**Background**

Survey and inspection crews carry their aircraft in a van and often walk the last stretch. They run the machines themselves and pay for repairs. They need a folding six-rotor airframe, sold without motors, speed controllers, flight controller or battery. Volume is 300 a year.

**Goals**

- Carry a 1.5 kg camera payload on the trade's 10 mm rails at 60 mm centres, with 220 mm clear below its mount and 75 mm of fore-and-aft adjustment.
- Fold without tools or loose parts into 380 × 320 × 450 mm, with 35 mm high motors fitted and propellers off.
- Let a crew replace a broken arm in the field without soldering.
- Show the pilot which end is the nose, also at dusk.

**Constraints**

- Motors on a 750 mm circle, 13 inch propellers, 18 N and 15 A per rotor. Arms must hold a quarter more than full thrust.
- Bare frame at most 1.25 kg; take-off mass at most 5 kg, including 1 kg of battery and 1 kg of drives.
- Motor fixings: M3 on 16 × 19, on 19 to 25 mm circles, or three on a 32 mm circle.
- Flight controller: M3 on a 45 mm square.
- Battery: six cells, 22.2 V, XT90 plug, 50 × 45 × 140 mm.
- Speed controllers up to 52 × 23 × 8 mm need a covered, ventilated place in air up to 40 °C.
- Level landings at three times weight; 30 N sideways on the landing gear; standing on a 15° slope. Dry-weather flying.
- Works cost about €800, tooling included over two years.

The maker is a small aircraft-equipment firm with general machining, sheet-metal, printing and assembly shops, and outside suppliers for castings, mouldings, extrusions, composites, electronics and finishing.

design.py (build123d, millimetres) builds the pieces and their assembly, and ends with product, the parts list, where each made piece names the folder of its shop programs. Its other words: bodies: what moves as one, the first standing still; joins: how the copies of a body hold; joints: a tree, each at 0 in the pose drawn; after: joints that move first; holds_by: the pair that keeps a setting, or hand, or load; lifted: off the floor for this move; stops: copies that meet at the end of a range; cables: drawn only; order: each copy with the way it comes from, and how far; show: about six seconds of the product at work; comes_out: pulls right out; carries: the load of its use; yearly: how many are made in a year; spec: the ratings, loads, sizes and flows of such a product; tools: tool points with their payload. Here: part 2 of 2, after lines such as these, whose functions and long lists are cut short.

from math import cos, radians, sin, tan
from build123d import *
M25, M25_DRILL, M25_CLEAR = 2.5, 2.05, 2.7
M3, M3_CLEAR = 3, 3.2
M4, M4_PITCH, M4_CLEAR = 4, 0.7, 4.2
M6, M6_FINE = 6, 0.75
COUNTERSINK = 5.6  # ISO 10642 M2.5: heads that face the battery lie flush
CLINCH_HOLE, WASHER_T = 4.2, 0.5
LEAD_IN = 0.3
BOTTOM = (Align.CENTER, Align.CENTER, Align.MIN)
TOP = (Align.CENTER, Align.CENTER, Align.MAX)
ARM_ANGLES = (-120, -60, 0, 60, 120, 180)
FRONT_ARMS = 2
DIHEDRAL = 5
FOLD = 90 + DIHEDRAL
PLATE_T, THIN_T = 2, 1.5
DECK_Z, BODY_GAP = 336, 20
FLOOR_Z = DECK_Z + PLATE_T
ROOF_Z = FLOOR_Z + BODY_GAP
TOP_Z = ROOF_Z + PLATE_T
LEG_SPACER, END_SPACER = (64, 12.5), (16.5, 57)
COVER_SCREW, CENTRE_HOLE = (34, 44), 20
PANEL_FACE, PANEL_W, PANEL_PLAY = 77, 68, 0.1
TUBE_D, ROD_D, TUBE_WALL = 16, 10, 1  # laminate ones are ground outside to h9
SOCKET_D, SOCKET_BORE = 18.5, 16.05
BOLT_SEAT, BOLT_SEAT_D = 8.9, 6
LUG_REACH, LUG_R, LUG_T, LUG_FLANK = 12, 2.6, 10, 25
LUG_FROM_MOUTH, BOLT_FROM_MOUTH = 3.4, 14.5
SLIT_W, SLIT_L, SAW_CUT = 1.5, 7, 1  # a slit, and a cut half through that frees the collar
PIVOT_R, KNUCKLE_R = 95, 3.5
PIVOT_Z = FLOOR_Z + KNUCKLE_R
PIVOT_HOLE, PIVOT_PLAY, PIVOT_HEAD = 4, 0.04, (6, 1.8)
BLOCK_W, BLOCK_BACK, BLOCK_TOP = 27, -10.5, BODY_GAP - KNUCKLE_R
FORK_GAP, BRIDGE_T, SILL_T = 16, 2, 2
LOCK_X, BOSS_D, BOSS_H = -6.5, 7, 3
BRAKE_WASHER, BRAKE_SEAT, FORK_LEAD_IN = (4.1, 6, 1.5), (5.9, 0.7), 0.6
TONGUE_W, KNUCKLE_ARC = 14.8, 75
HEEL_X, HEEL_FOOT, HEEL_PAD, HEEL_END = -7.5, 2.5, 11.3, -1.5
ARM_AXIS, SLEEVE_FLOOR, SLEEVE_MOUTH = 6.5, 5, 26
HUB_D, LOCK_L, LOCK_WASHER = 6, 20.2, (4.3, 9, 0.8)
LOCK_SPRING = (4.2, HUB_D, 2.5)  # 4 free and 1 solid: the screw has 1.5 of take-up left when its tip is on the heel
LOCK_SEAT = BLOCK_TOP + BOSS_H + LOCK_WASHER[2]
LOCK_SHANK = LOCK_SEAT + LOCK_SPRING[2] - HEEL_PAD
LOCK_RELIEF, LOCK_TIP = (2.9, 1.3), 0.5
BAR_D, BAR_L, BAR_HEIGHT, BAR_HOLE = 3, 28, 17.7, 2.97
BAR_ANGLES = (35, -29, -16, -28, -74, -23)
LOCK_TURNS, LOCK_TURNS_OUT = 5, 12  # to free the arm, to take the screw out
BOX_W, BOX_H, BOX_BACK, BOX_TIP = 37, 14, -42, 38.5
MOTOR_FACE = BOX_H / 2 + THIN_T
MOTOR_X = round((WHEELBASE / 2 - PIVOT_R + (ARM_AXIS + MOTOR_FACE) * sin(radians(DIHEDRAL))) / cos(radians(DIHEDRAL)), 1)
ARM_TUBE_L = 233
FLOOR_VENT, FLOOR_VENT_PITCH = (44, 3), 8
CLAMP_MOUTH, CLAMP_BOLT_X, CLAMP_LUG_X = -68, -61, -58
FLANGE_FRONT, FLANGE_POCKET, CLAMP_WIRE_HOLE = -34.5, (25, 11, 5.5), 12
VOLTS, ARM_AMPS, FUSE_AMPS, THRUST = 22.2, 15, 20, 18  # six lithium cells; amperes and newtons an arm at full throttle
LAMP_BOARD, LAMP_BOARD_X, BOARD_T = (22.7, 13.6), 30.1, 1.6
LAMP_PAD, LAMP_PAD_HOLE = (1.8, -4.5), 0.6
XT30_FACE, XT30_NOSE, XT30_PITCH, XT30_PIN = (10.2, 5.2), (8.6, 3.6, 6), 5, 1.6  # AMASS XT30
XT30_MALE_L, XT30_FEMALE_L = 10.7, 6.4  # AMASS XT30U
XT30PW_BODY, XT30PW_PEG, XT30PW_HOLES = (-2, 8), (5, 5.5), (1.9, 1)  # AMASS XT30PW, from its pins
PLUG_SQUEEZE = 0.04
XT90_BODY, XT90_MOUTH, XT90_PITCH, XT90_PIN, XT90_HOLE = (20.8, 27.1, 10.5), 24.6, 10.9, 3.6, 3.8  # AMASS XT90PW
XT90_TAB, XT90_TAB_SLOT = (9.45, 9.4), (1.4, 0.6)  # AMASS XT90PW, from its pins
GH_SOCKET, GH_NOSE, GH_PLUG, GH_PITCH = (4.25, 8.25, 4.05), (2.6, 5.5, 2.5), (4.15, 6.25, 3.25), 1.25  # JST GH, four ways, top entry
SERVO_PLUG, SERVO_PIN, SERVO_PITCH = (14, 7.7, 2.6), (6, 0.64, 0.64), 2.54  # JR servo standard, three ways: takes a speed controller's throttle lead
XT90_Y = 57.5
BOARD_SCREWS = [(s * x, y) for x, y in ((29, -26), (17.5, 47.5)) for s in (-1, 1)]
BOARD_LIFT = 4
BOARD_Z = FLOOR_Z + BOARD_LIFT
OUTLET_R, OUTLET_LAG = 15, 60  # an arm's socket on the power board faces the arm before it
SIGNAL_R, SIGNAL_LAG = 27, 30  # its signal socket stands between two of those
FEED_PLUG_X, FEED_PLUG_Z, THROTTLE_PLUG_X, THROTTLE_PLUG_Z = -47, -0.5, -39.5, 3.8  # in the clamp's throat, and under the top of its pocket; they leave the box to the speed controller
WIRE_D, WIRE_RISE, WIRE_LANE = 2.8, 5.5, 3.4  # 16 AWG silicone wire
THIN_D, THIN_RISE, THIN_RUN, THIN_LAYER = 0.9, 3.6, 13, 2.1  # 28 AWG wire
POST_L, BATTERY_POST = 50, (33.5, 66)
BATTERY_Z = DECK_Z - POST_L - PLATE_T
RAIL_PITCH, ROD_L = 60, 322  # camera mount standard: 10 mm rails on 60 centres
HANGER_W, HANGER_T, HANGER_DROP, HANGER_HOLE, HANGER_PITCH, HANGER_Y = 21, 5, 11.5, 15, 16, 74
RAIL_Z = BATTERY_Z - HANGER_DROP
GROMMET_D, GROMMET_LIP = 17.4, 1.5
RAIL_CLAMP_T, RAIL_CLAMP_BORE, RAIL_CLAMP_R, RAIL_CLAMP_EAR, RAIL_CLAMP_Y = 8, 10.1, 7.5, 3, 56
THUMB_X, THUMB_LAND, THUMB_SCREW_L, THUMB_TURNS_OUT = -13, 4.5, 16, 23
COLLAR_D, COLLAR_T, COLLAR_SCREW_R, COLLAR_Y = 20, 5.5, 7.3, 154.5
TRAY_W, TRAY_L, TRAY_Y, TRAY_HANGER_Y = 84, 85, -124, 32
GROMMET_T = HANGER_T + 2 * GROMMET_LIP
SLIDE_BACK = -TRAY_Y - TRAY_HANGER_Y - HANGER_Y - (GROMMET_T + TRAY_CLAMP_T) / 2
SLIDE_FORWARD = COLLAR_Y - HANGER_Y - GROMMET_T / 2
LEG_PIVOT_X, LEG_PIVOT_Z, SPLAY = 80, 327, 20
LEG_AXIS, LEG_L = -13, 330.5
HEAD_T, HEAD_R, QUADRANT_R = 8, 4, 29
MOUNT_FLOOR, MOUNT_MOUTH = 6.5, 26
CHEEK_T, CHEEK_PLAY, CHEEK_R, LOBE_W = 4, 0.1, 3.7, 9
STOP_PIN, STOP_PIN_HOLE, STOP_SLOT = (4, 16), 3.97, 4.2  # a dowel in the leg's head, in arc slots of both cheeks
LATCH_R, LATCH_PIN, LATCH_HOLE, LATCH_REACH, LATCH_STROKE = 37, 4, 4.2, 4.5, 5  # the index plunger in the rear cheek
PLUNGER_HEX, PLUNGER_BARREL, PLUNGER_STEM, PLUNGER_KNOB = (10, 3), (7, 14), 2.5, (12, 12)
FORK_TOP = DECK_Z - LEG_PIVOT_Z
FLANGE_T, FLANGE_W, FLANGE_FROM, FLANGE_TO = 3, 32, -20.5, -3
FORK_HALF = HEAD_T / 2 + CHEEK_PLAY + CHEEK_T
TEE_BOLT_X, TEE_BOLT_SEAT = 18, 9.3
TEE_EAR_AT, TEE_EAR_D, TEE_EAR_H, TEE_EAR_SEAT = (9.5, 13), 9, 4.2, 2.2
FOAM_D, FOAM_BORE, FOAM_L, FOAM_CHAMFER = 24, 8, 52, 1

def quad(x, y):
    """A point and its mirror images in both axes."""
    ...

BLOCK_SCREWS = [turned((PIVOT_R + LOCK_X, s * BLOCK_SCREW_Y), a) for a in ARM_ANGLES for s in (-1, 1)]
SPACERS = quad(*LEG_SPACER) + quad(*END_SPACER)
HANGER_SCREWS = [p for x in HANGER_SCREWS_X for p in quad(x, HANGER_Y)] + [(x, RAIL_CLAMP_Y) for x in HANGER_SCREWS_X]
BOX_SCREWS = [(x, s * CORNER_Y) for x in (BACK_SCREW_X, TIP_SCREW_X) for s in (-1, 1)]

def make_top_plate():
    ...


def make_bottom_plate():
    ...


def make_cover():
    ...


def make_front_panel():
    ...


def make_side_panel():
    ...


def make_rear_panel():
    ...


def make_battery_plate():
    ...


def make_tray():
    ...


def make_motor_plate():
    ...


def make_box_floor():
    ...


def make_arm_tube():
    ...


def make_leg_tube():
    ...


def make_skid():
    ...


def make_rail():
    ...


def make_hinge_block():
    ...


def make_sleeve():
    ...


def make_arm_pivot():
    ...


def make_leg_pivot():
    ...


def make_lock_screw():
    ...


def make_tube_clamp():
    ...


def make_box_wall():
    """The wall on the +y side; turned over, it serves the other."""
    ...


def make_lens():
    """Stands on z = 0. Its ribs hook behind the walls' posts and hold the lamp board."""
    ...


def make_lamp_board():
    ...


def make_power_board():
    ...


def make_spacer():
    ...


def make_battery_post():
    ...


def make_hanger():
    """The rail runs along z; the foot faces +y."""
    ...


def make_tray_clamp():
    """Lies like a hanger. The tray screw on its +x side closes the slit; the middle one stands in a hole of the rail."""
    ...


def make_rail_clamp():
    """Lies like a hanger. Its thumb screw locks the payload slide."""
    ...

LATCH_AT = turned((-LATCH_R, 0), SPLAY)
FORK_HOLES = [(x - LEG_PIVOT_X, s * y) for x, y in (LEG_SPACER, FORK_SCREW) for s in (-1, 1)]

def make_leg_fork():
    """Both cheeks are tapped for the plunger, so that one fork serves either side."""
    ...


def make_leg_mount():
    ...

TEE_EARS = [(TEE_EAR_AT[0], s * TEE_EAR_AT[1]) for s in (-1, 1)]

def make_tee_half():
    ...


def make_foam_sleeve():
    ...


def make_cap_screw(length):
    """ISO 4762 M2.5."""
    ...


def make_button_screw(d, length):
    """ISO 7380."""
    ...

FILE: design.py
def make_sunk_screw(length):
    """ISO 10642 M2.5."""
    d, key = M25, 1.5
    with BuildPart() as screw:
        with BuildSketch(Plane.XZ):
            Polygon((0, 0), (0, -length), (0.4 * d, -length), (d / 2, 0.1 * d - length), (d / 2, (d - COUNTERSINK) / 2), (COUNTERSINK / 2, 0), align=None)
        revolve(axis=Axis.Z)
        with BuildSketch():
            RegularPolygon(key / 2, 6, major_radius=False)
        extrude(amount=-0.45 * d, mode=Mode.SUBTRACT)
    return screw.part


def make_lock_nut():
    """ISO 10511 M2.5."""
    d, flats, hexagon, height = M25, 5, 2, 2.75
    with BuildPart() as nut:
        with BuildSketch():
            RegularPolygon(flats / 2, 6, major_radius=False)
        extrude(amount=hexagon)
        Cylinder(flats / 2 - 0.15, height, align=BOTTOM)
        chamfer(nut.edges().sort_by(Axis.Z)[-1], 0.35)
        Hole(d / 2)
    return nut.part


def make_clinch_nut():
    with BuildPart() as nut:
        Cylinder(6.3 / 2, 1.5, align=BOTTOM)
        Cylinder(CLINCH_HOLE / 2, 0.9, align=TOP)
        Hole(M25 / 2)
    return nut.part


def make_ring(bore, outside, thickness):
    with BuildPart() as ring:
        Cylinder(outside / 2, thickness, align=BOTTOM)
        Hole(bore / 2)
    return ring.part


def make_dowel(d, length):
    """ISO 2338."""
    with BuildPart() as dowel:
        Cylinder(d / 2, length, align=BOTTOM)
        chamfer(dowel.edges().filter_by(GeomType.CIRCLE), d / 10)
    return dowel.part


def make_plunger_body():
    """Its collar seats on z = 0, and its thread points to -z."""
    with BuildPart() as body:
        Cylinder(M6 / 2, CHEEK_T, align=TOP)
        with BuildSketch():
            RegularPolygon(PLUNGER_HEX[0] / 2, 6, major_radius=False)
        extrude(amount=PLUNGER_HEX[1])
        Cylinder(PLUNGER_BARREL[0] / 2, PLUNGER_BARREL[1], align=BOTTOM)
        Hole((PLUNGER_STEM + PIVOT_PLAY) / 2)
        with Locations((0, 0, LATCH_STROKE)):
            Cylinder(LATCH_PIN / 2, LATCH_STROKE + CHEEK_T, align=TOP, mode=Mode.SUBTRACT)
    return body.part


def make_plunger_pin():
    """Pin, stem and knob, as its spring holds them."""
    with BuildPart() as pin:
        Cylinder((LATCH_PIN - PIVOT_PLAY) / 2, CHEEK_T + LATCH_REACH, align=TOP)
        Cylinder(PLUNGER_STEM / 2, PLUNGER_BARREL[1], align=BOTTOM)
        with Locations((0, 0, PLUNGER_BARREL[1])):
            Cone(PLUNGER_BARREL[0] / 2, PLUNGER_KNOB[0] / 2, PLUNGER_KNOB[1], align=BOTTOM)
        ends = pin.edges().filter_by(GeomType.CIRCLE).sort_by(Axis.Z)
        chamfer([ends[0], ends[-1]], LEAD_IN)
    return pin.part


def make_thumb_screw():
    """DIN 464 M4."""
    with BuildPart() as screw:
        Cylinder(M4 / 2, THUMB_SCREW_L, align=TOP)
        Cylinder(4, 6, align=BOTTOM)
        with BuildSketch(Plane.XY.offset(6)):
            Circle(8)
            with PolarLocations(8, 24):
                Circle(0.4, mode=Mode.SUBTRACT)
        extrude(amount=3.5)
    return screw.part


def make_grommet():
    with BuildPart() as grommet:
        Cylinder(GROMMET_D / 2, GROMMET_T)
        fillet(grommet.edges().filter_by(GeomType.CIRCLE), 1)
        Cylinder(GROMMET_D / 2, HANGER_T, mode=Mode.SUBTRACT)
        Cylinder(HANGER_HOLE / 2, HANGER_T)
        Hole(ROD_D / 2)
    return grommet.part


def make_rail_collar():
    """A thin one-piece clamp collar with its screw."""
    with BuildPart() as collar:
        Cylinder(COLLAR_D / 2, COLLAR_T, align=BOTTOM)
        chamfer(collar.edges().filter_by(GeomType.CIRCLE), LEAD_IN)
        Hole(ROD_D / 2)
        Box(SAW_CUT, COLLAR_D, COLLAR_T, align=(Align.CENTER, Align.MIN, Align.MIN), mode=Mode.SUBTRACT)
        with Locations(Plane((3, COLLAR_SCREW_R, COLLAR_T / 2), z_dir=(1, 0, 0))):
            Cylinder(2.1, COLLAR_D / 2, align=BOTTOM, mode=Mode.SUBTRACT)
            Cylinder(1.9, 2, align=BOTTOM)
            Cylinder(1, 8, align=TOP)
    return collar.part


def make_xt30(male):
    """Stands on z = 0 and mates at its top: the male's shroud takes the female's nose."""
    length = XT30_MALE_L if male else XT30_FEMALE_L
    with BuildPart() as connector:
        with BuildSketch():
            RectangleRounded(*XT30_FACE, 0.5)
        extrude(amount=length)
        with Locations((0, 0, length)):
            if male:
                Box(XT30_NOSE[0] - PLUG_SQUEEZE, XT30_NOSE[1] - PLUG_SQUEEZE, XT30_NOSE[2], align=TOP, mode=Mode.SUBTRACT)
            else:
                Box(*XT30_NOSE, align=BOTTOM)
    return connector.part


def make_xt30_angled():
    """Lies on z = 0 with its pins at x = 0 and its nose toward +x."""
    (back, shoulder), (width, height), (peg_x, peg_y) = XT30PW_BODY, XT30_FACE, XT30PW_PEG
    with BuildPart() as socket:
        with BuildSketch(Plane((back, 0, height / 2), x_dir=(0, 1, 0), z_dir=(1, 0, 0))):
            RectangleRounded(width, height, 0.5)
        extrude(amount=shoulder - back)
        with Locations(Plane((shoulder, 0, height / 2), x_dir=(0, 1, 0), z_dir=(1, 0, 0))):
            Box(*XT30_NOSE, align=BOTTOM)
        with Locations((peg_x, 0)):
            Box(2, 2 * peg_y + 1, 2, align=BOTTOM)
        with Locations(*quad(0, XT30_PITCH / 2)):
            Cylinder(XT30_PIN / 2, BOARD_T + 1, align=TOP)
        with Locations((peg_x, -peg_y), (peg_x, peg_y)):
            Cylinder(0.4, BOARD_T + 1, align=TOP)
    return socket.part


def make_xt90_socket():
    """Lies on z = 0 with its pins at y = 0 and its mouth toward +y."""
    width, length, height = XT90_BODY
    with BuildPart() as socket:
        with BuildSketch(Plane((0, XT90_MOUTH, height / 2), x_dir=(1, 0, 0), z_dir=(0, 1, 0))) as mouth:
            RectangleRounded(width, height, 1)
        extrude(amount=-length)
        with BuildSketch(mouth.workplanes[0]):
            RectangleRounded(width - 2, height - 2, 0.5)
            with Locations(*quad(XT90_PITCH / 2, 0)):
                Circle(2.25, mode=Mode.SUBTRACT)
        extrude(amount=-11, mode=Mode.SUBTRACT)
        with Locations(*quad(XT90_PITCH / 2, 0)):
            Cylinder(XT90_PIN / 2, BOARD_T + 1, align=TOP)
        with Locations((-XT90_TAB[0], XT90_TAB[1]), (XT90_TAB[0], XT90_TAB[1])):
            Box(0.4, 1, BOARD_T + 1, align=TOP)
    return socket.part


def make_signal_socket():
    with BuildPart() as socket:
        Box(*GH_SOCKET, align=BOTTOM)
        with Locations((0, 0, GH_SOCKET[2])):
            Box(GH_NOSE[0] - PLUG_SQUEEZE, GH_NOSE[1] - PLUG_SQUEEZE, GH_NOSE[2], align=TOP, mode=Mode.SUBTRACT)
    return socket.part


def make_signal_plug():
    """Its shoulder stands on z = 0."""
    with BuildPart() as plug:
        Box(*GH_PLUG, align=BOTTOM)
        Box(*GH_NOSE, align=TOP)
    return plug.part


def make_throttle_plug():
    """Its wires enter at x = 0. Signal and ground have the outer pins; the middle way, a speed controller's own 5 V, is empty."""
    with BuildPart() as plug:
        Box(*SERVO_PLUG, align=(Align.MIN, Align.CENTER, Align.CENTER))
        with Locations(*[(SERVO_PLUG[0], y) for _, y in quad(0, SERVO_PITCH)]):
            Box(*SERVO_PIN, align=(Align.MIN, Align.CENTER, Align.CENTER))
    return plug.part


# ---------------------------------------------------------------- places
OVER, TO_Y, FROM_Y = Rot(180, 0, 0), Rot(-90, 0, 0), Rot(90, 0, 0)  # a part's +z turned down, to +y, to -y
HINGES = [Rot(0, 0, a) * Pos(PIVOT_R, 0, PIVOT_Z) for a in ARM_ANGLES]
ARMS = [h * Rot(0, -DIHEDRAL, 0) for h in HINGES]
TUBES = [a * Pos(0, 0, ARM_AXIS) for a in ARMS]
BOXES = [t * Pos(MOTOR_X, 0, 0) for t in TUBES]
RED, BLACK = BOXES[:FRONT_ARMS], BOXES[FRONT_ARMS:]
LAMPS = [b * Plane.YZ.offset(LAMP_BOARD_X).location for b in BOXES]
LOCKS = [Pos((h * Pos(LOCK_X, 0, HEEL_PAD)).position) * Rot(0, 0, a) for h, a in zip(HINGES, BAR_ANGLES)]
PANELS = [Rot(0, 0, 60 * k) * Pos(0, PANEL_FACE, FLOOR_Z + BODY_GAP / 2) * FROM_Y for k in range(6)]
FORKS = [Rot(0, 0, a) * Pos(LEG_PIVOT_X, 0, LEG_PIVOT_Z) for a in (0, 180)]
LEGS = [f * Rot(0, 90 - SPLAY, 0) for f in FORKS]
PLUNGERS = [Pos((f * Pos(LATCH_AT[0], 0, LATCH_AT[1])).position) * Pos(0, FORK_HALF, 0) * TO_Y for f in FORKS]
LEG_TUBES = [leg * Pos(0, 0, LEG_AXIS) for leg in LEGS]
TEES = [t * Pos(LEG_L, 0, 0) * Rot(0, 0, 180) for t in LEG_TUBES]
TEE_HALVES = [t * side for t in TEES for side in (Location(), OVER)]
HANGERS = [Pos(x, y, RAIL_Z) * FROM_Y for x, y in quad(RAIL_PITCH / 2, HANGER_Y)]
TRAY_CLAMPS = [Pos(x, TRAY_Y + y, RAIL_Z) * Rot(0, 0, 180 * (x > 0)) * TO_Y for x, y in quad(RAIL_PITCH / 2, TRAY_HANGER_Y)]
TRAY_FEET = [c * Pos(0, HANGER_DROP + THIN_T, 0) * TO_Y for c in TRAY_CLAMPS]
RAIL_CLAMP = Pos(RAIL_PITCH / 2, RAIL_CLAMP_Y, RAIL_Z) * FROM_Y
THUMB = RAIL_CLAMP * Pos(THUMB_X, -RAIL_CLAMP_R, 0) * FROM_Y
RAILS = [Pos(x, 0, RAIL_Z) for x, _ in quad(RAIL_PITCH / 2, 0)]
ALONG_Y = Rot(0, 0, 90) * Pos(-ROD_L / 2, 0, 0)
SLEEVE_BOLT, MOUNT_BOLT = Pos(SLEEVE_MOUTH - BOLT_FROM_MOUTH, 0, 0), Pos(MOUNT_MOUTH - BOLT_FROM_MOUTH, 0, 0)
OUTLETS = [Rot(0, 0, a - OUTLET_LAG) * Pos(OUTLET_R, 0, BOARD_Z + BOARD_T) for a in ARM_ANGLES]
ARM_PLUGS = [o * Pos(XT30PW_BODY[1] + XT30_MALE_L, 0, XT30_FACE[1] / 2) for o in OUTLETS]
SIGNALS = [Rot(0, 0, a - SIGNAL_LAG) * Pos(SIGNAL_R, 0, BOARD_Z + BOARD_T) for a in ARM_ANGLES]


def pinch_place(mouth):
    return Pos(mouth - LUG_FROM_MOUTH, -LUG_T / 2, -LUG_REACH) * FROM_Y


if __name__ == "__main__":
    block, sleeve, clamp, wall, lens = make_hinge_block(), make_sleeve(), make_tube_clamp(), make_box_wall(), make_lens()
    panel, motor_plate, box_floor, lamp_board = make_side_panel(), make_motor_plate(), make_box_floor(), make_lamp_board()
    arm_tube, leg_tube, skid, rail, foam = make_arm_tube(), make_leg_tube(), make_skid(), make_rail(), make_foam_sleeve()
    spacer, post, hanger, fork, mount, tee_half = make_spacer(), make_battery_post(), make_hanger(), make_leg_fork(), make_leg_mount(), make_tee_half()
    arm_pivot, leg_pivot, lock_screw, tray_clamp = make_arm_pivot(), make_leg_pivot(), make_lock_screw(), make_tray_clamp()
    lock_bar, stop_pin, plunger_body, plunger_pin = make_dowel(BAR_D, BAR_L), make_dowel(*STOP_PIN), make_plunger_body(), make_plunger_pin()
    cap6, cap8, cap10, cap22 = (make_cap_screw(length) for length in (6, 8, 10, 22))
    button6, button8, button10, button14 = (make_button_screw(M25, length) for length in (6, 8, 10, 14))
    sunk6, sunk8, board_screw, nut, clinch = make_sunk_screw(6), make_sunk_screw(8), make_button_screw(M3, 6), make_lock_nut(), make_clinch_nut()
    brake_washer, washer, lock_washer, lock_spring = make_ring(*BRAKE_WASHER), make_ring(M25_CLEAR, 6, WASHER_T), make_ring(*LOCK_WASHER), make_ring(*LOCK_SPRING)
    board_standoff, grommet, rail_collar = make_ring(M3, CLINCH_HOLE, PLATE_T + BOARD_LIFT), make_grommet(), make_rail_collar()
    arm_socket, arm_plug, feed_plug = make_xt30_angled(), make_xt30(male=True), make_xt30(male=False)
    signal_socket, signal_plug, throttle_plug = make_signal_socket(), make_signal_plug(), make_throttle_plug()
    assembly = Compound(children=[
        Pos(0, 0, FLOOR_Z) * Rot(0, 180, 0) * make_bottom_plate(),  # Bottom plate-1
        Pos(0, 0, ROOF_Z) * make_top_plate(),  # Top plate-1
        Pos(0, 0, TOP_Z) * make_cover(),  # Cover-1
        PANELS[0] * make_rear_panel(),  # Rear panel-1
        PANELS[3] * make_front_panel(),  # Front panel-1
        *[p * panel for p in PANELS[1:3] + PANELS[4:]],  # Side panel
        *[Pos(*p, FLOOR_Z) * spacer for p in SPACERS],  # Spacer
        *[Pos(*p, TOP_Z) * cap8 for p in BLOCK_SCREWS + SPACERS],  # Top screw
        *[Pos(*p, DECK_Z) * OVER * cap8 for p in BLOCK_SCREWS],  # Bottom screw
        *[Pos(*p, DECK_Z) * OVER * sunk8 for p in quad(*END_SPACER)],  # Deck screw
        *[Pos(*p, ROOF_Z) * OVER * clinch for p in quad(*COVER_SCREW)],  # Cover nut
        *[Pos(*p, TOP_Z + THIN_T) * cap6 for p in quad(*COVER_SCREW)],  # Cover screw
        *[h * block for h in HINGES],  # Hinge block
        *[h * Pos(0, BLOCK_W / 2, 0) * TO_Y * arm_pivot for h in HINGES],  # Arm pivot
        *[h * Pos(0, -BLOCK_W / 2, 0) * FROM_Y * washer for h in HINGES],  # Pivot screw washer
        *[h * Pos(0, -BLOCK_W / 2 - WASHER_T, 0) * FROM_Y * cap6 for h in HINGES],  # Pivot screw
        *[a * side * Pos(0, 0, TONGUE_W / 2 - BRAKE_SEAT[1]) * brake_washer for a in ARMS for side in (TO_Y, FROM_Y)],  # Pivot washer
        *[h * Pos(LOCK_X, 0, BLOCK_TOP + BOSS_H) * lock_washer for h in HINGES],  # Lock washer
        *[h * Pos(LOCK_X, 0, LOCK_SEAT) * lock_spring for h in HINGES],  # Lock spring
        *[p * lock_screw for p in LOCKS],  # Lock screw
        *[p * Pos(-BAR_L / 2, 0, BAR_HEIGHT) * Rot(0, 90, 0) * lock_bar for p in LOCKS],  # Lock bar
        *[a * sleeve for a in ARMS],  # Sleeve
        *[t * Pos(SLEEVE_FLOOR, 0, 0) * arm_tube for t in TUBES],  # Arm tube
        *[t * SLEEVE_BOLT * Pos(0, 0, BOLT_SEAT) * cap22 for t in TUBES],  # Sleeve bolt
        *[t * SLEEVE_BOLT * OVER * Pos(0, 0, SOCKET_D / 2) * nut for t in TUBES],  # Sleeve nut
        *[t * pinch_place(SLEEVE_MOUTH) * cap10 for t in TUBES],  # Sleeve screw
        *[b * clamp for b in RED],  # Red clamp
        *[b * clamp for b in BLACK],  # Black clamp
        *[b * Pos(CLAMP_BOLT_X, 0, BOLT_SEAT) * cap22 for b in BOXES],  # Clamp bolt
        *[b * Pos(CLAMP_BOLT_X, 0, -BOLT_SEAT) * OVER * nut for b in BOXES],  # Clamp nut
        *[b * Pos(CLAMP_LUG_X, s * LUG_REACH, LUG_T / 2) * cap10 for b in BOXES for s in (-1, 1)],  # Clamp screw
        *[b * side * wall for b in RED for side in (Location(), OVER)],  # Red wall
        *[b * side * wall for b in BLACK for side in (Location(), OVER)],  # Black wall
        *[b * Pos(0, 0, -BOX_H / 2) * lens for b in RED],  # Red lens
        *[b * Pos(0, 0, -BOX_H / 2) * lens for b in BLACK],  # Smoked lens
        *[b * Pos(0, 0, BOX_H / 2) * motor_plate for b in BOXES],  # Motor plate
        *[b * Pos(0, 0, -MOTOR_FACE) * box_floor for b in BOXES],  # Box floor
        *[b * Pos(*p, MOTOR_FACE) * cap6 for b in BOXES for p in BOX_SCREWS],  # Motor plate screw
        *[b * OVER * Pos(*p, MOTOR_FACE) * cap6 for b in BOXES for p in BOX_SCREWS],  # Floor screw
        *[p * lamp_board for p in LAMPS],  # Lamp board
        *[b * Pos(FEED_PLUG_X, 0, FEED_PLUG_Z) * Plane.YZ.location * feed_plug for b in BOXES],  # Feed plug
        *[b * Pos(THROTTLE_PLUG_X, 0, THROTTLE_PLUG_Z) * throttle_plug for b in BOXES],  # Throttle plug
        Pos(0, 0, BOARD_Z) * make_power_board(),  # Power board-1
        Pos(0, XT90_Y, BOARD_Z + BOARD_T) * make_xt90_socket(),  # Battery socket-1
        *[o * arm_socket for o in OUTLETS],  # Arm socket
        *[p * Rot(0, -90, 0) * Rot(0, 0, 90) * arm_plug for p in ARM_PLUGS],  # Arm plug
        *[p * signal_socket for p in SIGNALS],  # Signal socket
        *[p * Pos(0, 0, GH_SOCKET[2]) * signal_plug for p in SIGNALS],  # Signal plug
        *[Pos(*p, DECK_Z) * board_standoff for p in BOARD_SCREWS],  # Board standoff
        *[Pos(*p, BOARD_Z + BOARD_T) * board_screw for p in BOARD_SCREWS],  # Board screw
        *[Pos(*p, DECK_Z - POST_L) * post for p in quad(*BATTERY_POST)],  # Battery post
        *[Pos(*p, FLOOR_Z) * cap8 for p in quad(*BATTERY_POST)],  # Post top screw
        *[Pos(*p, BATTERY_Z) * OVER * cap8 for p in quad(*BATTERY_POST)],  # Post foot screw
        Pos(0, 0, BATTERY_Z) * make_battery_plate(),  # Battery plate-1
        *[h * hanger for h in HANGERS],  # Hanger
        *[h * grommet for h in HANGERS],  # Grommet
        RAIL_CLAMP * make_rail_clamp(),  # Rail clamp-1
        THUMB * make_thumb_screw(),  # Thumb screw-1
        *[Pos(*p, BATTERY_Z + PLATE_T) * sunk6 for p in HANGER_SCREWS],  # Hanger screw
        *[c * tray_clamp for c in TRAY_CLAMPS],  # Tray clamp
        *[f * Pos(-HANGER_PITCH / 2, 0, 0) * button6 for f in TRAY_FEET],  # Tray screw
        *[f * button10 for f in TRAY_FEET],  # Tray pin screw
        *[f * Pos(HANGER_PITCH / 2, 0, 0) * button14 for f in TRAY_FEET],  # Tray pinch screw
        Pos(0, TRAY_Y, RAIL_Z - HANGER_DROP - THIN_T) * make_tray(),  # Tray-1
        *[r * ALONG_Y * rail for r in RAILS],  # Rail
        *[r * Pos(0, COLLAR_Y, 0) * TO_Y * rail_collar for r in RAILS],  # Rail collar
        *[f * fork for f in FORKS],  # Leg fork
        *[f * Pos(*p, FORK_TOP - FLANGE_T) * OVER * cap10 for f in FORKS for p in FORK_HOLES[:2]],  # Fork spacer screw
        *[f * Pos(*p, FORK_TOP - FLANGE_T) * OVER * cap8 for f in FORKS for p in FORK_HOLES[2:]],  # Fork screw
        *[f * Pos(*p, FORK_TOP + PLATE_T) * clinch for f in FORKS for p in FORK_HOLES[2:]],  # Fork nut
        *[f * Pos(0, FORK_HALF, 0) * TO_Y * leg_pivot for f in FORKS],  # Leg pivot
        *[f * Pos(0, -FORK_HALF, 0) * FROM_Y * washer for f in FORKS],  # Leg pivot washer
        *[f * Pos(0, -FORK_HALF - WASHER_T, 0) * FROM_Y * cap6 for f in FORKS],  # Leg pivot screw
        *[leg * mount for leg in LEGS],  # Leg mount
        *[leg * Pos(0, -STOP_PIN[1] / 2, -QUADRANT_R) * TO_Y * stop_pin for leg in LEGS],  # Stop pin
        *[p * plunger_body for p in PLUNGERS],  # Plunger body
        *[p * plunger_pin for p in PLUNGERS],  # Plunger pin
        *[t * Pos(MOUNT_FLOOR, 0, 0) * leg_tube for t in LEG_TUBES],  # Leg tube
        *[t * MOUNT_BOLT * TO_Y * Pos(0, 0, BOLT_SEAT) * cap22 for t in LEG_TUBES],  # Mount bolt
        *[t * MOUNT_BOLT * FROM_Y * Pos(0, 0, SOCKET_D / 2) * nut for t in LEG_TUBES],  # Mount nut
        *[t * OVER * pinch_place(MOUNT_MOUTH) * cap10 for t in LEG_TUBES],  # Mount screw
        *[t * tee_half for t in TEE_HALVES],  # Tee half
        *[t * Pos(TEE_BOLT_X, 0, TEE_BOLT_SEAT) * cap22 for t in TEES],  # Tee bolt
        *[t * OVER * Pos(TEE_BOLT_X, 0, TEE_BOLT_SEAT) * nut for t in TEES],  # Tee bolt nut
        *[t * Pos(*TEE_EARS[1], TEE_EAR_SEAT) * button8 for t in TEE_HALVES],  # Tee screw
        *[t * Pos(*TEE_EARS[0], TEE_EAR_SEAT) * nut for t in TEE_HALVES],  # Tee nut
        *[t * ALONG_Y * skid for t in TEES],  # Skid
        *[t * side * Pos(0, 0, ROD_L / 2 - FOAM_L) * foam for t in TEES for side in (TO_Y, FROM_Y)],  # Foam sleeve
    ])


# ---------------------------------------------------------------- product
def named(piece, *numbers):
    return [f"{piece}-{n}" for n in numbers]


def first(piece, count):
    return named(piece, *range(1, count + 1))


def share(piece, k, each=1):
    """The copies of a piece that belong to the k-th arm or leg."""
    return named(piece, *range(k * each + 1, (k + 1) * each + 1))


def one(piece, k):
    return f"{piece}-{k + 1}"


def tinted(piece, k, each=1):
    """The same for pieces that are red on the front arms."""
    dark = "Smoked" if piece == "lens" else "Black"
    return share(f"Red {piece}", k, each) if k < FRONT_ARMS else share(f"{dark} {piece}", k - FRONT_ARMS, each)


def point(place, x=0, y=0, z=0):
    return [round(v, 4) for v in (place * Pos(x, y, z)).position]


def way(place, x=0, y=0, z=0):
    return [round(v, 6) for v in (place * Pos(x, y, z)).position - place.position]


def put(copies, coming_from=None, travel=30):
    step = {"put": [copies] if isinstance(copies, str) else copies}
    return step | {"from": coming_from, "travel": travel} if coming_from else step


def arm_copies(k):
    singles = ("Sleeve", "Arm tube", "Sleeve bolt", "Sleeve nut", "Sleeve screw", "Clamp bolt", "Clamp nut", "Motor plate",
               "Box floor", "Lamp board", "Feed plug", "Throttle plug")
    return ([one(p, k) for p in singles] + tinted("clamp", k) + tinted("wall", k, 2) + tinted("lens", k)
            + share("Pivot washer", k, 2) + share("Clamp screw", k, 2) + share("Motor plate screw", k, 4) + share("Floor screw", k, 4))


def leg_copies(k):
    singles = ("Leg mount", "Leg tube", "Mount bolt", "Mount nut", "Mount screw", "Tee bolt", "Tee bolt nut", "Skid", "Stop pin")
    return [one(p, k) for p in singles] + [c for p in ("Tee half", "Tee screw", "Tee nut", "Foam sleeve") for c in share(p, k, 2)]


def arm_steps(k):
    out, back, up, down = (way(ARMS[k], *v) for v in ((1, 0, 0), (-1, 0, 0), (0, 0, 1), (0, 0, -1)))
    left, right = way(ARMS[k], y=1), way(ARMS[k], y=-1)
    washers = share("Pivot washer", k, 2)
    return [
        put(one("Arm tube", k)), put(one("Sleeve", k), back), put(tinted("clamp", k), out), put([one("Feed plug", k), one("Throttle plug", k)], out),
        put([one("Sleeve bolt", k), one("Clamp bolt", k)], up), put([one("Sleeve nut", k), one("Clamp nut", k)], down),
        put(one("Sleeve screw", k), right), put(share("Clamp screw", k, 2), up),
        put(one("Box floor", k), down), put(tinted("wall", k, 2), up), put(share("Floor screw", k, 4), down),
        put(tinted("lens", k), up), put(one("Lamp board", k), up),
        put(one("Motor plate", k), up), put(share("Motor plate screw", k, 4), up),
        put(washers[0], left), put(washers[1], right), put(one("Hinge block", k), way(HINGES[k], x=-1)),
        put(one("Arm pivot", k), left, 35), put(one("Pivot screw washer", k), right), put(one("Pivot screw", k), right),
    ]


def leg_steps(k):
    up, outward, inward = way(LEGS[k], x=-1), way(LEGS[k], z=1), way(LEGS[k], z=-1)
    halves, screws, nuts, foams = (share(p, k, 2) for p in ("Tee half", "Tee screw", "Tee nut", "Foam sleeve"))
    return [
        put(halves[1]), put([one("Leg tube", k), one("Skid", k)], outward), put(halves[0], outward),
        put([one("Tee bolt", k), nuts[0]], outward), put([one("Tee bolt nut", k), nuts[1]], inward),
        put(screws[0], outward), put(screws[1], inward),
        put(foams[0], way(TEES[k], y=1), 60), put(foams[1], way(TEES[k], y=-1), 60),
        put(one("Leg mount", k), up), put(one("Mount bolt", k), way(LEGS[k], y=1)), put(one("Mount nut", k), way(LEGS[k], y=-1)),
        put(one("Mount screw", k), way(LEGS[k], y=1)),
    ]


def hanger_steps():
    return [step for n in range(1, 5) for step in (
        {"group": f"hanger {n}", "steps": [put(f"Hanger-{n}"), put(f"Grommet-{n}", FRONT, 12)]}, put(f"@hanger {n}", DOWN))]


def feed_wire(k, side):
    """One wire of an arm's pair: from its plug round an S of slack, through hinge and tube to the feed plug.

    Folding draws 16.5 out of the body; the S gives over 18."""
    radial, lane, arm = Rot(0, 0, ARM_ANGLES[k]), -side * XT30_PITCH / 2, ARM_NAMES[k]
    bend = (OUTLET_R + XT30PW_BODY[1] + XT30_MALE_L) * sin(radians(OUTLET_LAG)) / 2.5
    bow = [ARM_PLUGS[k]]
    for turn in (1, 1, 1, -1, -1):
        bow.append(bow[-1] * Pos(0, turn * bend) * Rot(0, 0, turn * OUTLET_LAG) * Pos(0, -turn * bend))
    climb = ((0, 0), (0.25, 14), (0.75, 14), (1, 0), (1, 0), (1, 0))
    return {"d": WIRE_D, "finish": "red rubber" if side > 0 else "black rubber", "through": [
        *[["frame", point(place, 0, lane, share * WIRE_RISE), way(place * Rot(0, -slope, 0), x=1)] for place, (share, slope) in zip(bow, climb)],
        ["frame", point(radial, PANEL_FACE - WIRE_D, lane, PIVOT_Z + ARM_AXIS), way(radial, x=1)],
        [arm, point(TUBES[k], HEEL_X, lane), way(TUBES[k], x=1)],
        [arm, point(TUBES[k], SLEEVE_MOUTH - BOLT_FROM_MOUTH, -side * WIRE_LANE), way(TUBES[k], x=1)],
        [arm, point(BOXES[k], CLAMP_BOLT_X, -side * WIRE_LANE), way(TUBES[k], x=1)],
        [arm, point(BOXES[k], FEED_PLUG_X, lane, FEED_PLUG_Z), way(TUBES[k], x=1)],
    ]}


def thin_wire(k, side, lamp):
    """One of the four wires of an arm's signal plug, above the power pair: the inner two to the throttle plug, the outer two to the lamp board.

    Folding draws 20 out of the body; the S gives over 24."""
    radial, lane, arm = Rot(0, 0, ARM_ANGLES[k]), side * GH_PITCH * (1.5 if lamp else 0.5), ARM_NAMES[k]
    plug, round_bolt = SIGNALS[k] * Pos(0, 0, GH_SOCKET[2] + GH_PLUG[2]), lane + side * (M25 + THIN_D) / 2
    bend = (SIGNAL_R + THIN_RISE + THIN_RUN) * sin(radians(SIGNAL_LAG)) / (1 + 3 * cos(radians(SIGNAL_LAG)))
    bow = [plug * Pos(THIN_RISE, 0, THIN_RISE), plug * Pos(THIN_RISE + THIN_RUN, 0, THIN_RISE)]
    for turn, angle in [(1, 60)] * 3 + [(-1, 60 - SIGNAL_LAG / 3)] * 3:
        bow.append(bow[-1] * Pos(0, turn * bend) * Rot(0, 0, turn * angle) * Pos(0, -turn * bend))
    run = [(TUBES[k], HEEL_X, lane, THIN_LAYER), (TUBES[k], SLEEVE_MOUTH - BOLT_FROM_MOUTH, round_bolt, THIN_LAYER)]
    if lamp:
        beside, floor, pad = side * (WIRE_LANE + THIN_LAYER), (THIN_D - BOX_H) / 2, side * LAMP_PAD[0]
        run += [(TUBES[k], ARM_TUBE_L / 3, beside, THIN_LAYER), (TUBES[k], 2 * ARM_TUBE_L / 3, beside, -THIN_LAYER),
                (BOXES[k], CLAMP_BOLT_X, round_bolt, -WIRE_LANE), (BOXES[k], FLANGE_FRONT, pad, LAMP_PAD[1]),
                *[(BOXES[k], x, pad, floor) for x, _ in quad(FLOOR_VENT[0] / 2, 0)], (BOXES[k], LAMP_BOARD_X, pad, LAMP_PAD[1])]
    else:
        run += [(BOXES[k], x, side * SERVO_PITCH, THROTTLE_PLUG_Z) for x in (CLAMP_BOLT_X, THROTTLE_PLUG_X)]
    return {"d": THIN_D, "finish": "black rubber" if side > 0 else "red rubber" if lamp else "white rubber", "through": [
        ["frame", point(plug, 0, lane), UP],
        *[["frame", point(place, 0, lane), way(place, x=1)] for place in bow],
        ["frame", point(radial, PANEL_FACE, lane, PIVOT_Z + ARM_AXIS + THIN_LAYER), way(radial, x=1)],
        *[[arm, point(*at), way(TUBES[k], x=1)] for at in run],
    ]}


def made(folder, material, finish, **more):
    return {"folder": folder, "material": material, "finish": finish, **more}


UP, DOWN, FRONT, REAR = [0, 0, 1], [0, 0, -1], [0, -1, 0], [0, 1, 0]
ARM_NAMES = ("front left arm", "front right arm", "right arm", "rear right arm", "rear left arm", "left arm")
LEG_NAMES = ("right leg", "left leg")
LEG_UNDER = {"right arm": "right leg", "left arm": "left leg"}

UNLOCKED = 360 * LOCK_TURNS
POWER_SOCKETS = first("Arm socket", 6) + first("Signal socket", 6)
TRAY_SCREWS = first("Tray screw", 4) + first("Tray pin screw", 4) + first("Tray pinch screw", 4)
CARBON = "phenolic laminate"
ALLOY, HARD_ALLOY = "aluminium 6061-T6", "aluminium 7075-T6"
STEEL = "alloy steel 42CrMo4"  # bar, quenched and tempered as sold
CARBON_BLACK, ANODISED_BLACK, ANODISED_RED = "#26272a plastic", "#1b1c1f anodised aluminium", "#c8261e anodised aluminium"
BLACK_STEEL = "#1b1c1f steel"
STANDARD_PARTS = {
    "ISO4762 M2.5x6": ("Cover screw", "Pivot screw", "Leg pivot screw", "Motor plate screw", "Floor screw"),
    "ISO4762 M2.5x8": ("Top screw", "Bottom screw", "Post top screw", "Post foot screw", "Fork screw"),
    "ISO4762 M2.5x10": ("Sleeve screw", "Clamp screw", "Mount screw", "Fork spacer screw"),
    "ISO4762 M2.5x22": ("Sleeve bolt", "Clamp bolt", "Mount bolt", "Tee bolt"),
    "ISO10511 M2.5": ("Sleeve nut", "Clamp nut", "Mount nut", "Tee bolt nut", "Tee nut"),
    "CLINCH M2.5": ("Cover nut", "Fork nut"),
    "STANDOFF M3x6": ("Board standoff",),
    "ISO7380 M3x6": ("Board screw",),
    "ISO10642 M2.5x8": ("Deck screw",),
    "ISO2338 4x16": ("Stop pin",),
    "ISO7089 M2.5": ("Pivot screw washer", "Leg pivot washer"),
}
BLACK_PARTS = {
    "ISO10642 M2.5x6": ("Hanger screw",),
    "ISO7380 M2.5x6": ("Tray screw",),
    "ISO7380 M2.5x8": ("Tee screw",),
    "ISO7380 M2.5x10": ("Tray pin screw",),
    "ISO7380 M2.5x14": ("Tray pinch screw",),
    "ISO2338 3x28": ("Lock bar",),
    "ISO7089 M4": ("Lock washer",),
}
XT30 = {"material": "PA6", "finish": "yellow plastic", "grams": 1}
JST = {"material": "PA6", "finish": "white plastic", "grams": 0.2}
PLUNGER = {"bought": "spring-loaded index plunger M6 x 0.75, pin 4, stroke 5, 4 to 12 N", "material": "stainless steel 303", "finish": BLACK_STEEL}

product = {
    "name": "L6-750 folding hexacopter frame",
    "yearly": 300,
    "pieces": {
        "Bottom plate": made("bottom_plate", CARBON, CARBON_BLACK),
        "Top plate": made("top_plate", CARBON, CARBON_BLACK),
        "Cover": made("cover", CARBON, CARBON_BLACK),
        "Front panel": made("front_panel", CARBON, CARBON_BLACK),
        "Side panel": made("side_panel", CARBON, CARBON_BLACK),
        "Rear panel": made("rear_panel", CARBON, CARBON_BLACK),
        "Battery plate": made("battery_plate", CARBON, CARBON_BLACK),
        "Tray": made("tray", CARBON, CARBON_BLACK),
        "Motor plate": made("motor_plate", CARBON, CARBON_BLACK),
        "Box floor": made("box_floor", CARBON, CARBON_BLACK),
        "Arm tube": made("arm_tube", CARBON, CARBON_BLACK),
        "Leg tube": made("leg_tube", CARBON, CARBON_BLACK),
        "Skid": made("skid", ALLOY, ANODISED_BLACK),
        "Rail": made("rail", CARBON, CARBON_BLACK),
        "Hinge block": made("hinge_block", HARD_ALLOY, ANODISED_BLACK, threads=[
            {"male": False, "d": M4, "pitch": M4_PITCH, "from": [LOCK_X, 0, BLOCK_TOP + BOSS_H], "to": [LOCK_X, 0, BLOCK_TOP - BRIDGE_T]}]),
        "Lock screw": made("lock_screw", STEEL, BLACK_STEEL, threads=[
            {"male": True, "d": M4, "pitch": M4_PITCH, "from": [0, 0, 0], "to": [0, 0, LOCK_SHANK - LOCK_RELIEF[1]]}]),
        "Sleeve": made("sleeve", HARD_ALLOY, ANODISED_BLACK),
        "Arm pivot": made("arm_pivot", STEEL, "zinc steel"),
        "Leg pivot": made("leg_pivot", STEEL, "zinc steel"),
        "Red clamp": made("tube_clamp", ALLOY, ANODISED_RED),
        "Black clamp": made("tube_clamp", ALLOY, ANODISED_BLACK),
        "Red wall": made("box_wall", ALLOY, ANODISED_RED),
        "Black wall": made("box_wall", ALLOY, ANODISED_BLACK),
        "Red lens": made("lens", "PC", "#f4807c plastic"),
        "Smoked lens": made("lens", "PC", "#34363c plastic"),
        "Spacer": made("spacer", ALLOY, ANODISED_BLACK),
        "Battery post": made("battery_post", ALLOY, ANODISED_BLACK),
        "Hanger": made("hanger", ALLOY, ANODISED_BLACK),
        "Tray clamp": made("tray_clamp", ALLOY, ANODISED_BLACK),
        "Rail clamp": made("rail_clamp", ALLOY, ANODISED_BLACK),
        "Leg fork": made("leg_fork", ALLOY, ANODISED_BLACK, threads=[
            {"male": False, "d": M6, "pitch": M6_FINE, "from": [LATCH_AT[0], FORK_HALF, LATCH_AT[1]], "to": [LATCH_AT[0], -FORK_HALF, LATCH_AT[1]]}]),
        "Leg mount": made("leg_mount", HARD_ALLOY, ANODISED_BLACK),
        "Tee half": made("tee_half", "PA6-GF30", "#1e1f21 plastic"),
        "Foam sleeve": made("foam_sleeve", "foam", "black foam", inside="#b01c30 plastic"),  # one tube of foam, a black skin on a red core
        "Power board": made("power_board", "FR4", "green plastic"),
        "Lamp board": made("lamp_board", "FR4", "white plastic"),
        **{name: {"bought": part, "finish": "stainless steel"} for part, names in STANDARD_PARTS.items() for name in names},
        **{name: {"bought": part, "finish": BLACK_STEEL} for part, names in BLACK_PARTS.items() for name in names},
        "Pivot washer": {"bought": "polyurethane friction washer 4.1 x 6 x 1.5, 95 Shore A", "material": "TPU", "finish": "black rubber", "grams": 0.03},
        "Lock spring": {"bought": "crest-to-crest wave spring 4.2 x 6, free length 4, solid 1, 12 N", "material": "stainless spring steel 301", "finish": BLACK_STEEL, "grams": 0.1},
        "Plunger body": {**PLUNGER, "grams": 5, "threads": [{"male": True, "d": M6, "pitch": M6_FINE, "from": [0, 0, 0], "to": [0, 0, -CHEEK_T]}]},
        "Plunger pin": {**PLUNGER, "grams": 3},
        "Thumb screw": {"bought": "knurled thumb screw DIN 464 M4x16", "material": "stainless steel 303", "finish": BLACK_STEEL, "grams": 8,
                        "threads": [{"male": True, "d": M4, "pitch": M4_PITCH, "from": [0, 0, 0], "to": [0, 0, -THUMB_SCREW_L]}]},
        "Grommet": {"bought": "rubber grommet 10 x 15 x 5, 50 Shore A", "material": "rubber EPDM", "finish": "black rubber", "grams": 1.1},
        "Rail collar": {"bought": "clamp collar 10 x 20 x 5.5 with its M2 screw", "material": ALLOY, "finish": ANODISED_BLACK, "grams": 3.5},
        "Arm socket": {"bought": "XT30PW-F connector 15 A", **XT30},
        "Arm plug": {"bought": "XT30U-M plug 15 A", **XT30},
        "Feed plug": {"bought": "XT30U-F plug 15 A", **XT30},
        "Signal socket": {"bought": "JST GH BM04B-GHS-TBT connector 1 A", **JST},
        "Signal plug": {"bought": "JST GH GHR-04V-S plug 1 A", **JST},
        "Throttle plug": {"bought": "servo plug, 3 ways, 2.54 pitch, pins in the outer two", "material": "PA6", "finish": "black plastic", "grams": 0.3},
        "Battery socket": {"bought": "XT90PW-M connector 45 A, 90 A peak", "material": "PA6", "finish": "yellow plastic", "grams": 10},
    },
    "bodies": {
        "frame": ["Bottom plate-1"],
        **{arm: arm_copies(k) for k, arm in enumerate(ARM_NAMES)},
        **{f"{arm} lock": [one("Lock screw", k), one("Lock bar", k)] for k, arm in enumerate(ARM_NAMES)},
        **{leg: leg_copies(k) for k, leg in enumerate(LEG_NAMES)},
        **{f"{leg} latch": [one("Plunger pin", k)] for k, leg in enumerate(LEG_NAMES)},
        "payload": ["Tray-1", *first("Rail", 2), *first("Rail collar", 2), *first("Tray clamp", 4), *TRAY_SCREWS],
        "payload clamp": ["Thumb screw-1"],
    },
    "joins": [
        *[[one("Lock bar", k), one("Lock screw", k), "press"] for k in range(6)],
        *[[one("Sleeve", k), one("Arm tube", k), "clamp"] for k in range(6)],
        *[[*tinted("clamp", k), one("Arm tube", k), "clamp"] for k in range(6)],
        *[[one("Pivot washer", k), one("Sleeve", k // 2), "press"] for k in range(12)],
        *[[socket, "Power board-1", "solder"] for socket in ("Battery socket-1", *POWER_SOCKETS)],
        *[[one(f"{lead} plug", k), one(f"{lead} socket", k), "press"] for k in range(6) for lead in ("Arm", "Signal")],
        *[[nut, "Top plate-1", "press"] for nut in first("Cover nut", 4)],
        *[[nut, "Bottom plate-1", "press"] for nut in first("Fork nut", 4) + first("Board standoff", 4)],
        *[[one("Grommet", k), one("Hanger", k), "snap"] for k in range(4)],
        *[[one("Tray clamp", k), one("Rail", k // 2), "clamp"] for k in range(4)],
        *[[one("Rail collar", k), one("Rail", k), "clamp"] for k in range(2)],
        *[[one("Leg mount", k), one("Leg tube", k), "clamp"] for k in range(2)],
        *[[one("Stop pin", k), one("Leg mount", k), "press"] for k in range(2)],
        # The same halves close round the skid, and their pegs keep it from sliding or turning
        *[[one("Tee half", k), one("Leg tube", k // 2), "clamp"] for k in range(4)],
        *[[one("Foam sleeve", k), one("Skid", k // 2), "press"] for k in range(4)],
    ],
    "joints": [
        *[{"name": f"{arm} lock", "type": "screw", "on": "frame", "moves": f"{arm} lock", "at": point(LOCKS[k]), "axis": UP,
           "pitch": M4_PITCH, "range": [0, 360 * LOCK_TURNS_OUT], "comes_out": True} for k, arm in enumerate(ARM_NAMES)],
        *[{"name": leg, "type": "hinge", "on": "frame", "moves": leg, "at": point(FORKS[k]), "axis": way(FORKS[k], y=1), "range": [0, SPLAY],
           "after": {f"{leg} latch": LATCH_STROKE}, "holds_by": [one("Plunger pin", k), one("Leg mount", k)], "lifted": True} for k, leg in enumerate(LEG_NAMES)],
        *[{"name": f"{leg} latch", "type": "slide", "on": "frame", "moves": f"{leg} latch", "at": point(PLUNGERS[k]), "axis": REAR,
           "range": [0, LATCH_STROKE], "holds_by": [one("Plunger body", k), one("Plunger pin", k)]} for k, leg in enumerate(LEG_NAMES)],
        *[{"name": arm, "type": "hinge", "on": "frame", "moves": arm, "at": point(HINGES[k]), "axis": way(HINGES[k], y=1), "range": [0, FOLD],
           "after": {f"{arm} lock": UNLOCKED}, "holds_by": [one("Lock screw", k), one("Sleeve", k)]}
          | ({"after": {f"{arm} lock": UNLOCKED, f"{LEG_UNDER[arm]} latch": LATCH_STROKE, LEG_UNDER[arm]: SPLAY}, "lifted": True} if arm in LEG_UNDER else {})
          for k, arm in enumerate(ARM_NAMES)],
        {"name": "payload", "type": "slide", "on": "frame", "moves": "payload", "at": point(RAILS[0]), "axis": FRONT,
         "range": [-SLIDE_BACK, SLIDE_FORWARD], "after": {"payload clamp": 360}, "holds_by": ["Rail clamp-1", "Rail-2"]},
        {"name": "payload clamp", "type": "screw", "on": "frame", "moves": "payload clamp", "at": point(THUMB), "axis": DOWN,
         "pitch": M4_PITCH, "range": [0, 360 * THUMB_TURNS_OUT], "comes_out": True},
    ],
    "stops": [
        *[{"joint": arm, "at": end, "between": [one("Sleeve", k), one("Hinge block", k)]} for k, arm in enumerate(ARM_NAMES) for end in (0, FOLD)],
        *[{"joint": leg, "at": end, "between": [one("Stop pin", k), one("Leg fork", k)]} for k, leg in enumerate(LEG_NAMES) for end in (0, SPLAY)],
        *[{"joint": f"{leg} latch", "at": end, "between": [one("Plunger pin", k), one("Plunger body", k)]} for k, leg in enumerate(LEG_NAMES) for end in (0, LATCH_STROKE)],
        {"joint": "payload", "at": -SLIDE_BACK, "between": ["Tray clamp-2", "Grommet-1"]},
        {"joint": "payload", "at": SLIDE_FORWARD, "between": ["Rail collar-1", "Grommet-2"]},
    ],
    # Battery rail: the buyer's six cells, 22.2 V, through the XT90 socket; at 4.6 kg 24 A in hover, and 90 A for seconds at full thrust (2.4 times the weight).
    #   Each arm: a 20 A fuse, an XT30 socket and a 16 AWG pair, 15 A, to the feed plug for the buyer's speed controller.
    #   Payload: a 3 A fuse and an XH socket; the gimbal's own lead leaves by the left window of the bottom plate.
    #   Lamps: a 250 mA fuse of their own, and the outer wires of the signal plugs to the six lamp boards (8 mA each, 11 on a full pack).
    # Auxiliary rail: 22.2 V behind a 1 A fuse and a surge diode. It feeds only the converter and the voltage divider, and stays inside the body.
    # 5 V rail: 2 A from the converter, with the battery's voltage divided by 11, on a six-way GH socket for the flight controller and its receiver.
    # Throttle: the flight controller's own lead comes to a seven-way GH socket; the inner wires of each signal plug take one channel and its ground to the throttle plug.
    "cables": [*[feed_wire(k, side) for k in range(6) for side in (-1, 1)],
               *[thin_wire(k, side, lamp) for k in range(6) for lamp in (False, True) for side in (-1, 1)]],
    # An arm's two leads come ready made. Their inner plugs pass clamp, tube and sleeve before the cross bolts go in; only the plugs stand here
    "order": [
        put("Bottom plate-1"), put(first("Fork nut", 4), UP), put(first("Board standoff", 4), DOWN),
        put(first("Leg fork", 2), DOWN), put(first("Fork screw", 4), DOWN),
        put(first("Battery post", 4), DOWN), put(first("Post top screw", 4), UP),
        put(["Rear panel-1", "Front panel-1", *first("Side panel", 4)], UP),
        {"group": "power", "steps": [put("Power board-1"), put(["Battery socket-1", *POWER_SOCKETS], UP)]},
        {"put": ["@power"], "path": [[0, -8, 0], [0, 0, 30]]}, put(first("Board screw", 4), UP),
        put(first("Spacer", 8), UP), put(first("Fork spacer screw", 4) + first("Deck screw", 4), DOWN),
        *[step for k, arm in enumerate(ARM_NAMES) for step in (
            {"group": arm, "steps": arm_steps(k)}, put(f"@{arm}", UP), put(share("Bottom screw", k, 2), DOWN),
            put(one("Arm plug", k), way(OUTLETS[k], x=1), 8), put(one("Signal plug", k), UP))],
        {"group": "top", "steps": [put("Top plate-1"), put(first("Cover nut", 4), DOWN)]}, put("@top", UP), put(first("Top screw", 20), UP),
        put("Cover-1", UP), put(first("Cover screw", 4), UP), put(first("Lock washer", 6), UP), put(first("Lock spring", 6), UP),
        *[step for k in range(6) for step in (
            {"group": f"lock {k + 1}", "steps": [put(one("Lock screw", k)), put(one("Lock bar", k), way(LOCKS[k], x=1))]}, put(f"@lock {k + 1}", UP))],
        {"group": "cradle", "steps": [put("Battery plate-1"), *hanger_steps(), put("Rail clamp-1", DOWN), put(first("Hanger screw", 10), UP)]},
        put("@cradle", DOWN), put(first("Post foot screw", 4), DOWN),
        {"group": "payload", "steps": [put("Tray-1"), put(first("Tray clamp", 4), UP), put(first("Rail", 2), REAR, 90), put(TRAY_SCREWS, DOWN)]},
        put("@payload", FRONT, 260), put(first("Rail collar", 2), REAR), put("Thumb screw-1", DOWN),
        *[step for k, leg in enumerate(LEG_NAMES) for step in (
            {"group": leg, "steps": leg_steps(k)}, put(f"@{leg}", way(LEGS[k], x=1)),
            put([one("Leg pivot", k), one("Stop pin", k)], way(FORKS[k], y=1)), put([one("Plunger body", k), one("Plunger pin", k)], REAR, 15),
            put(one("Leg pivot washer", k), way(FORKS[k], y=-1)), put(one("Leg pivot screw", k), way(FORKS[k], y=-1)))],
    ],
    "show": [
        {"move": {"payload clamp": 360}, "seconds": 0.3},
        {"move": {"payload": 45}, "seconds": 0.5},
        {"move": {"payload": 0} | {f"{arm} lock": UNLOCKED for arm in ARM_NAMES} | {f"{leg} latch": LATCH_STROKE for leg in LEG_NAMES}, "seconds": 0.9},
        {"move": {leg: SPLAY for leg in LEG_NAMES}, "seconds": 0.6},
        {"move": {arm: FOLD for arm in ARM_NAMES} | {f"{leg} latch": 0 for leg in LEG_NAMES}, "seconds": 1.4},
        {"move": {arm: 0 for arm in ARM_NAMES} | {f"{leg} latch": LATCH_STROKE for leg in LEG_NAMES}, "seconds": 1.4},
        {"move": {leg: 0 for leg in LEG_NAMES}, "seconds": 0.6},
        {"move": {f"{arm} lock": 0 for arm in ARM_NAMES} | {f"{leg} latch": 0 for leg in LEG_NAMES} | {"payload clamp": 0}, "seconds": 0.9},
    ],
    "tools": [{"on": "Tray-1", "at": [0, TRAY_Y, RAIL_Z - HANGER_DROP - THIN_T], "payload_kg": 1.5}],
    "carries": [{"on": ["Tray-1"], "newtons": 15}, {"on": ["Battery plate-1"], "newtons": 10}],
    "spec": {
        "grams": 1120,
        "volts": VOLTS,
        "loads": [
            *[{"on": one("Motor plate", k), "newtons": THRUST, "way": way(BOXES[k], z=1), "at": point(BOXES[k], z=MOTOR_FACE)} for k in range(6)],
            {"joint": ARM_NAMES[0], "newton_metres": 6.5},
        ],
    },
}
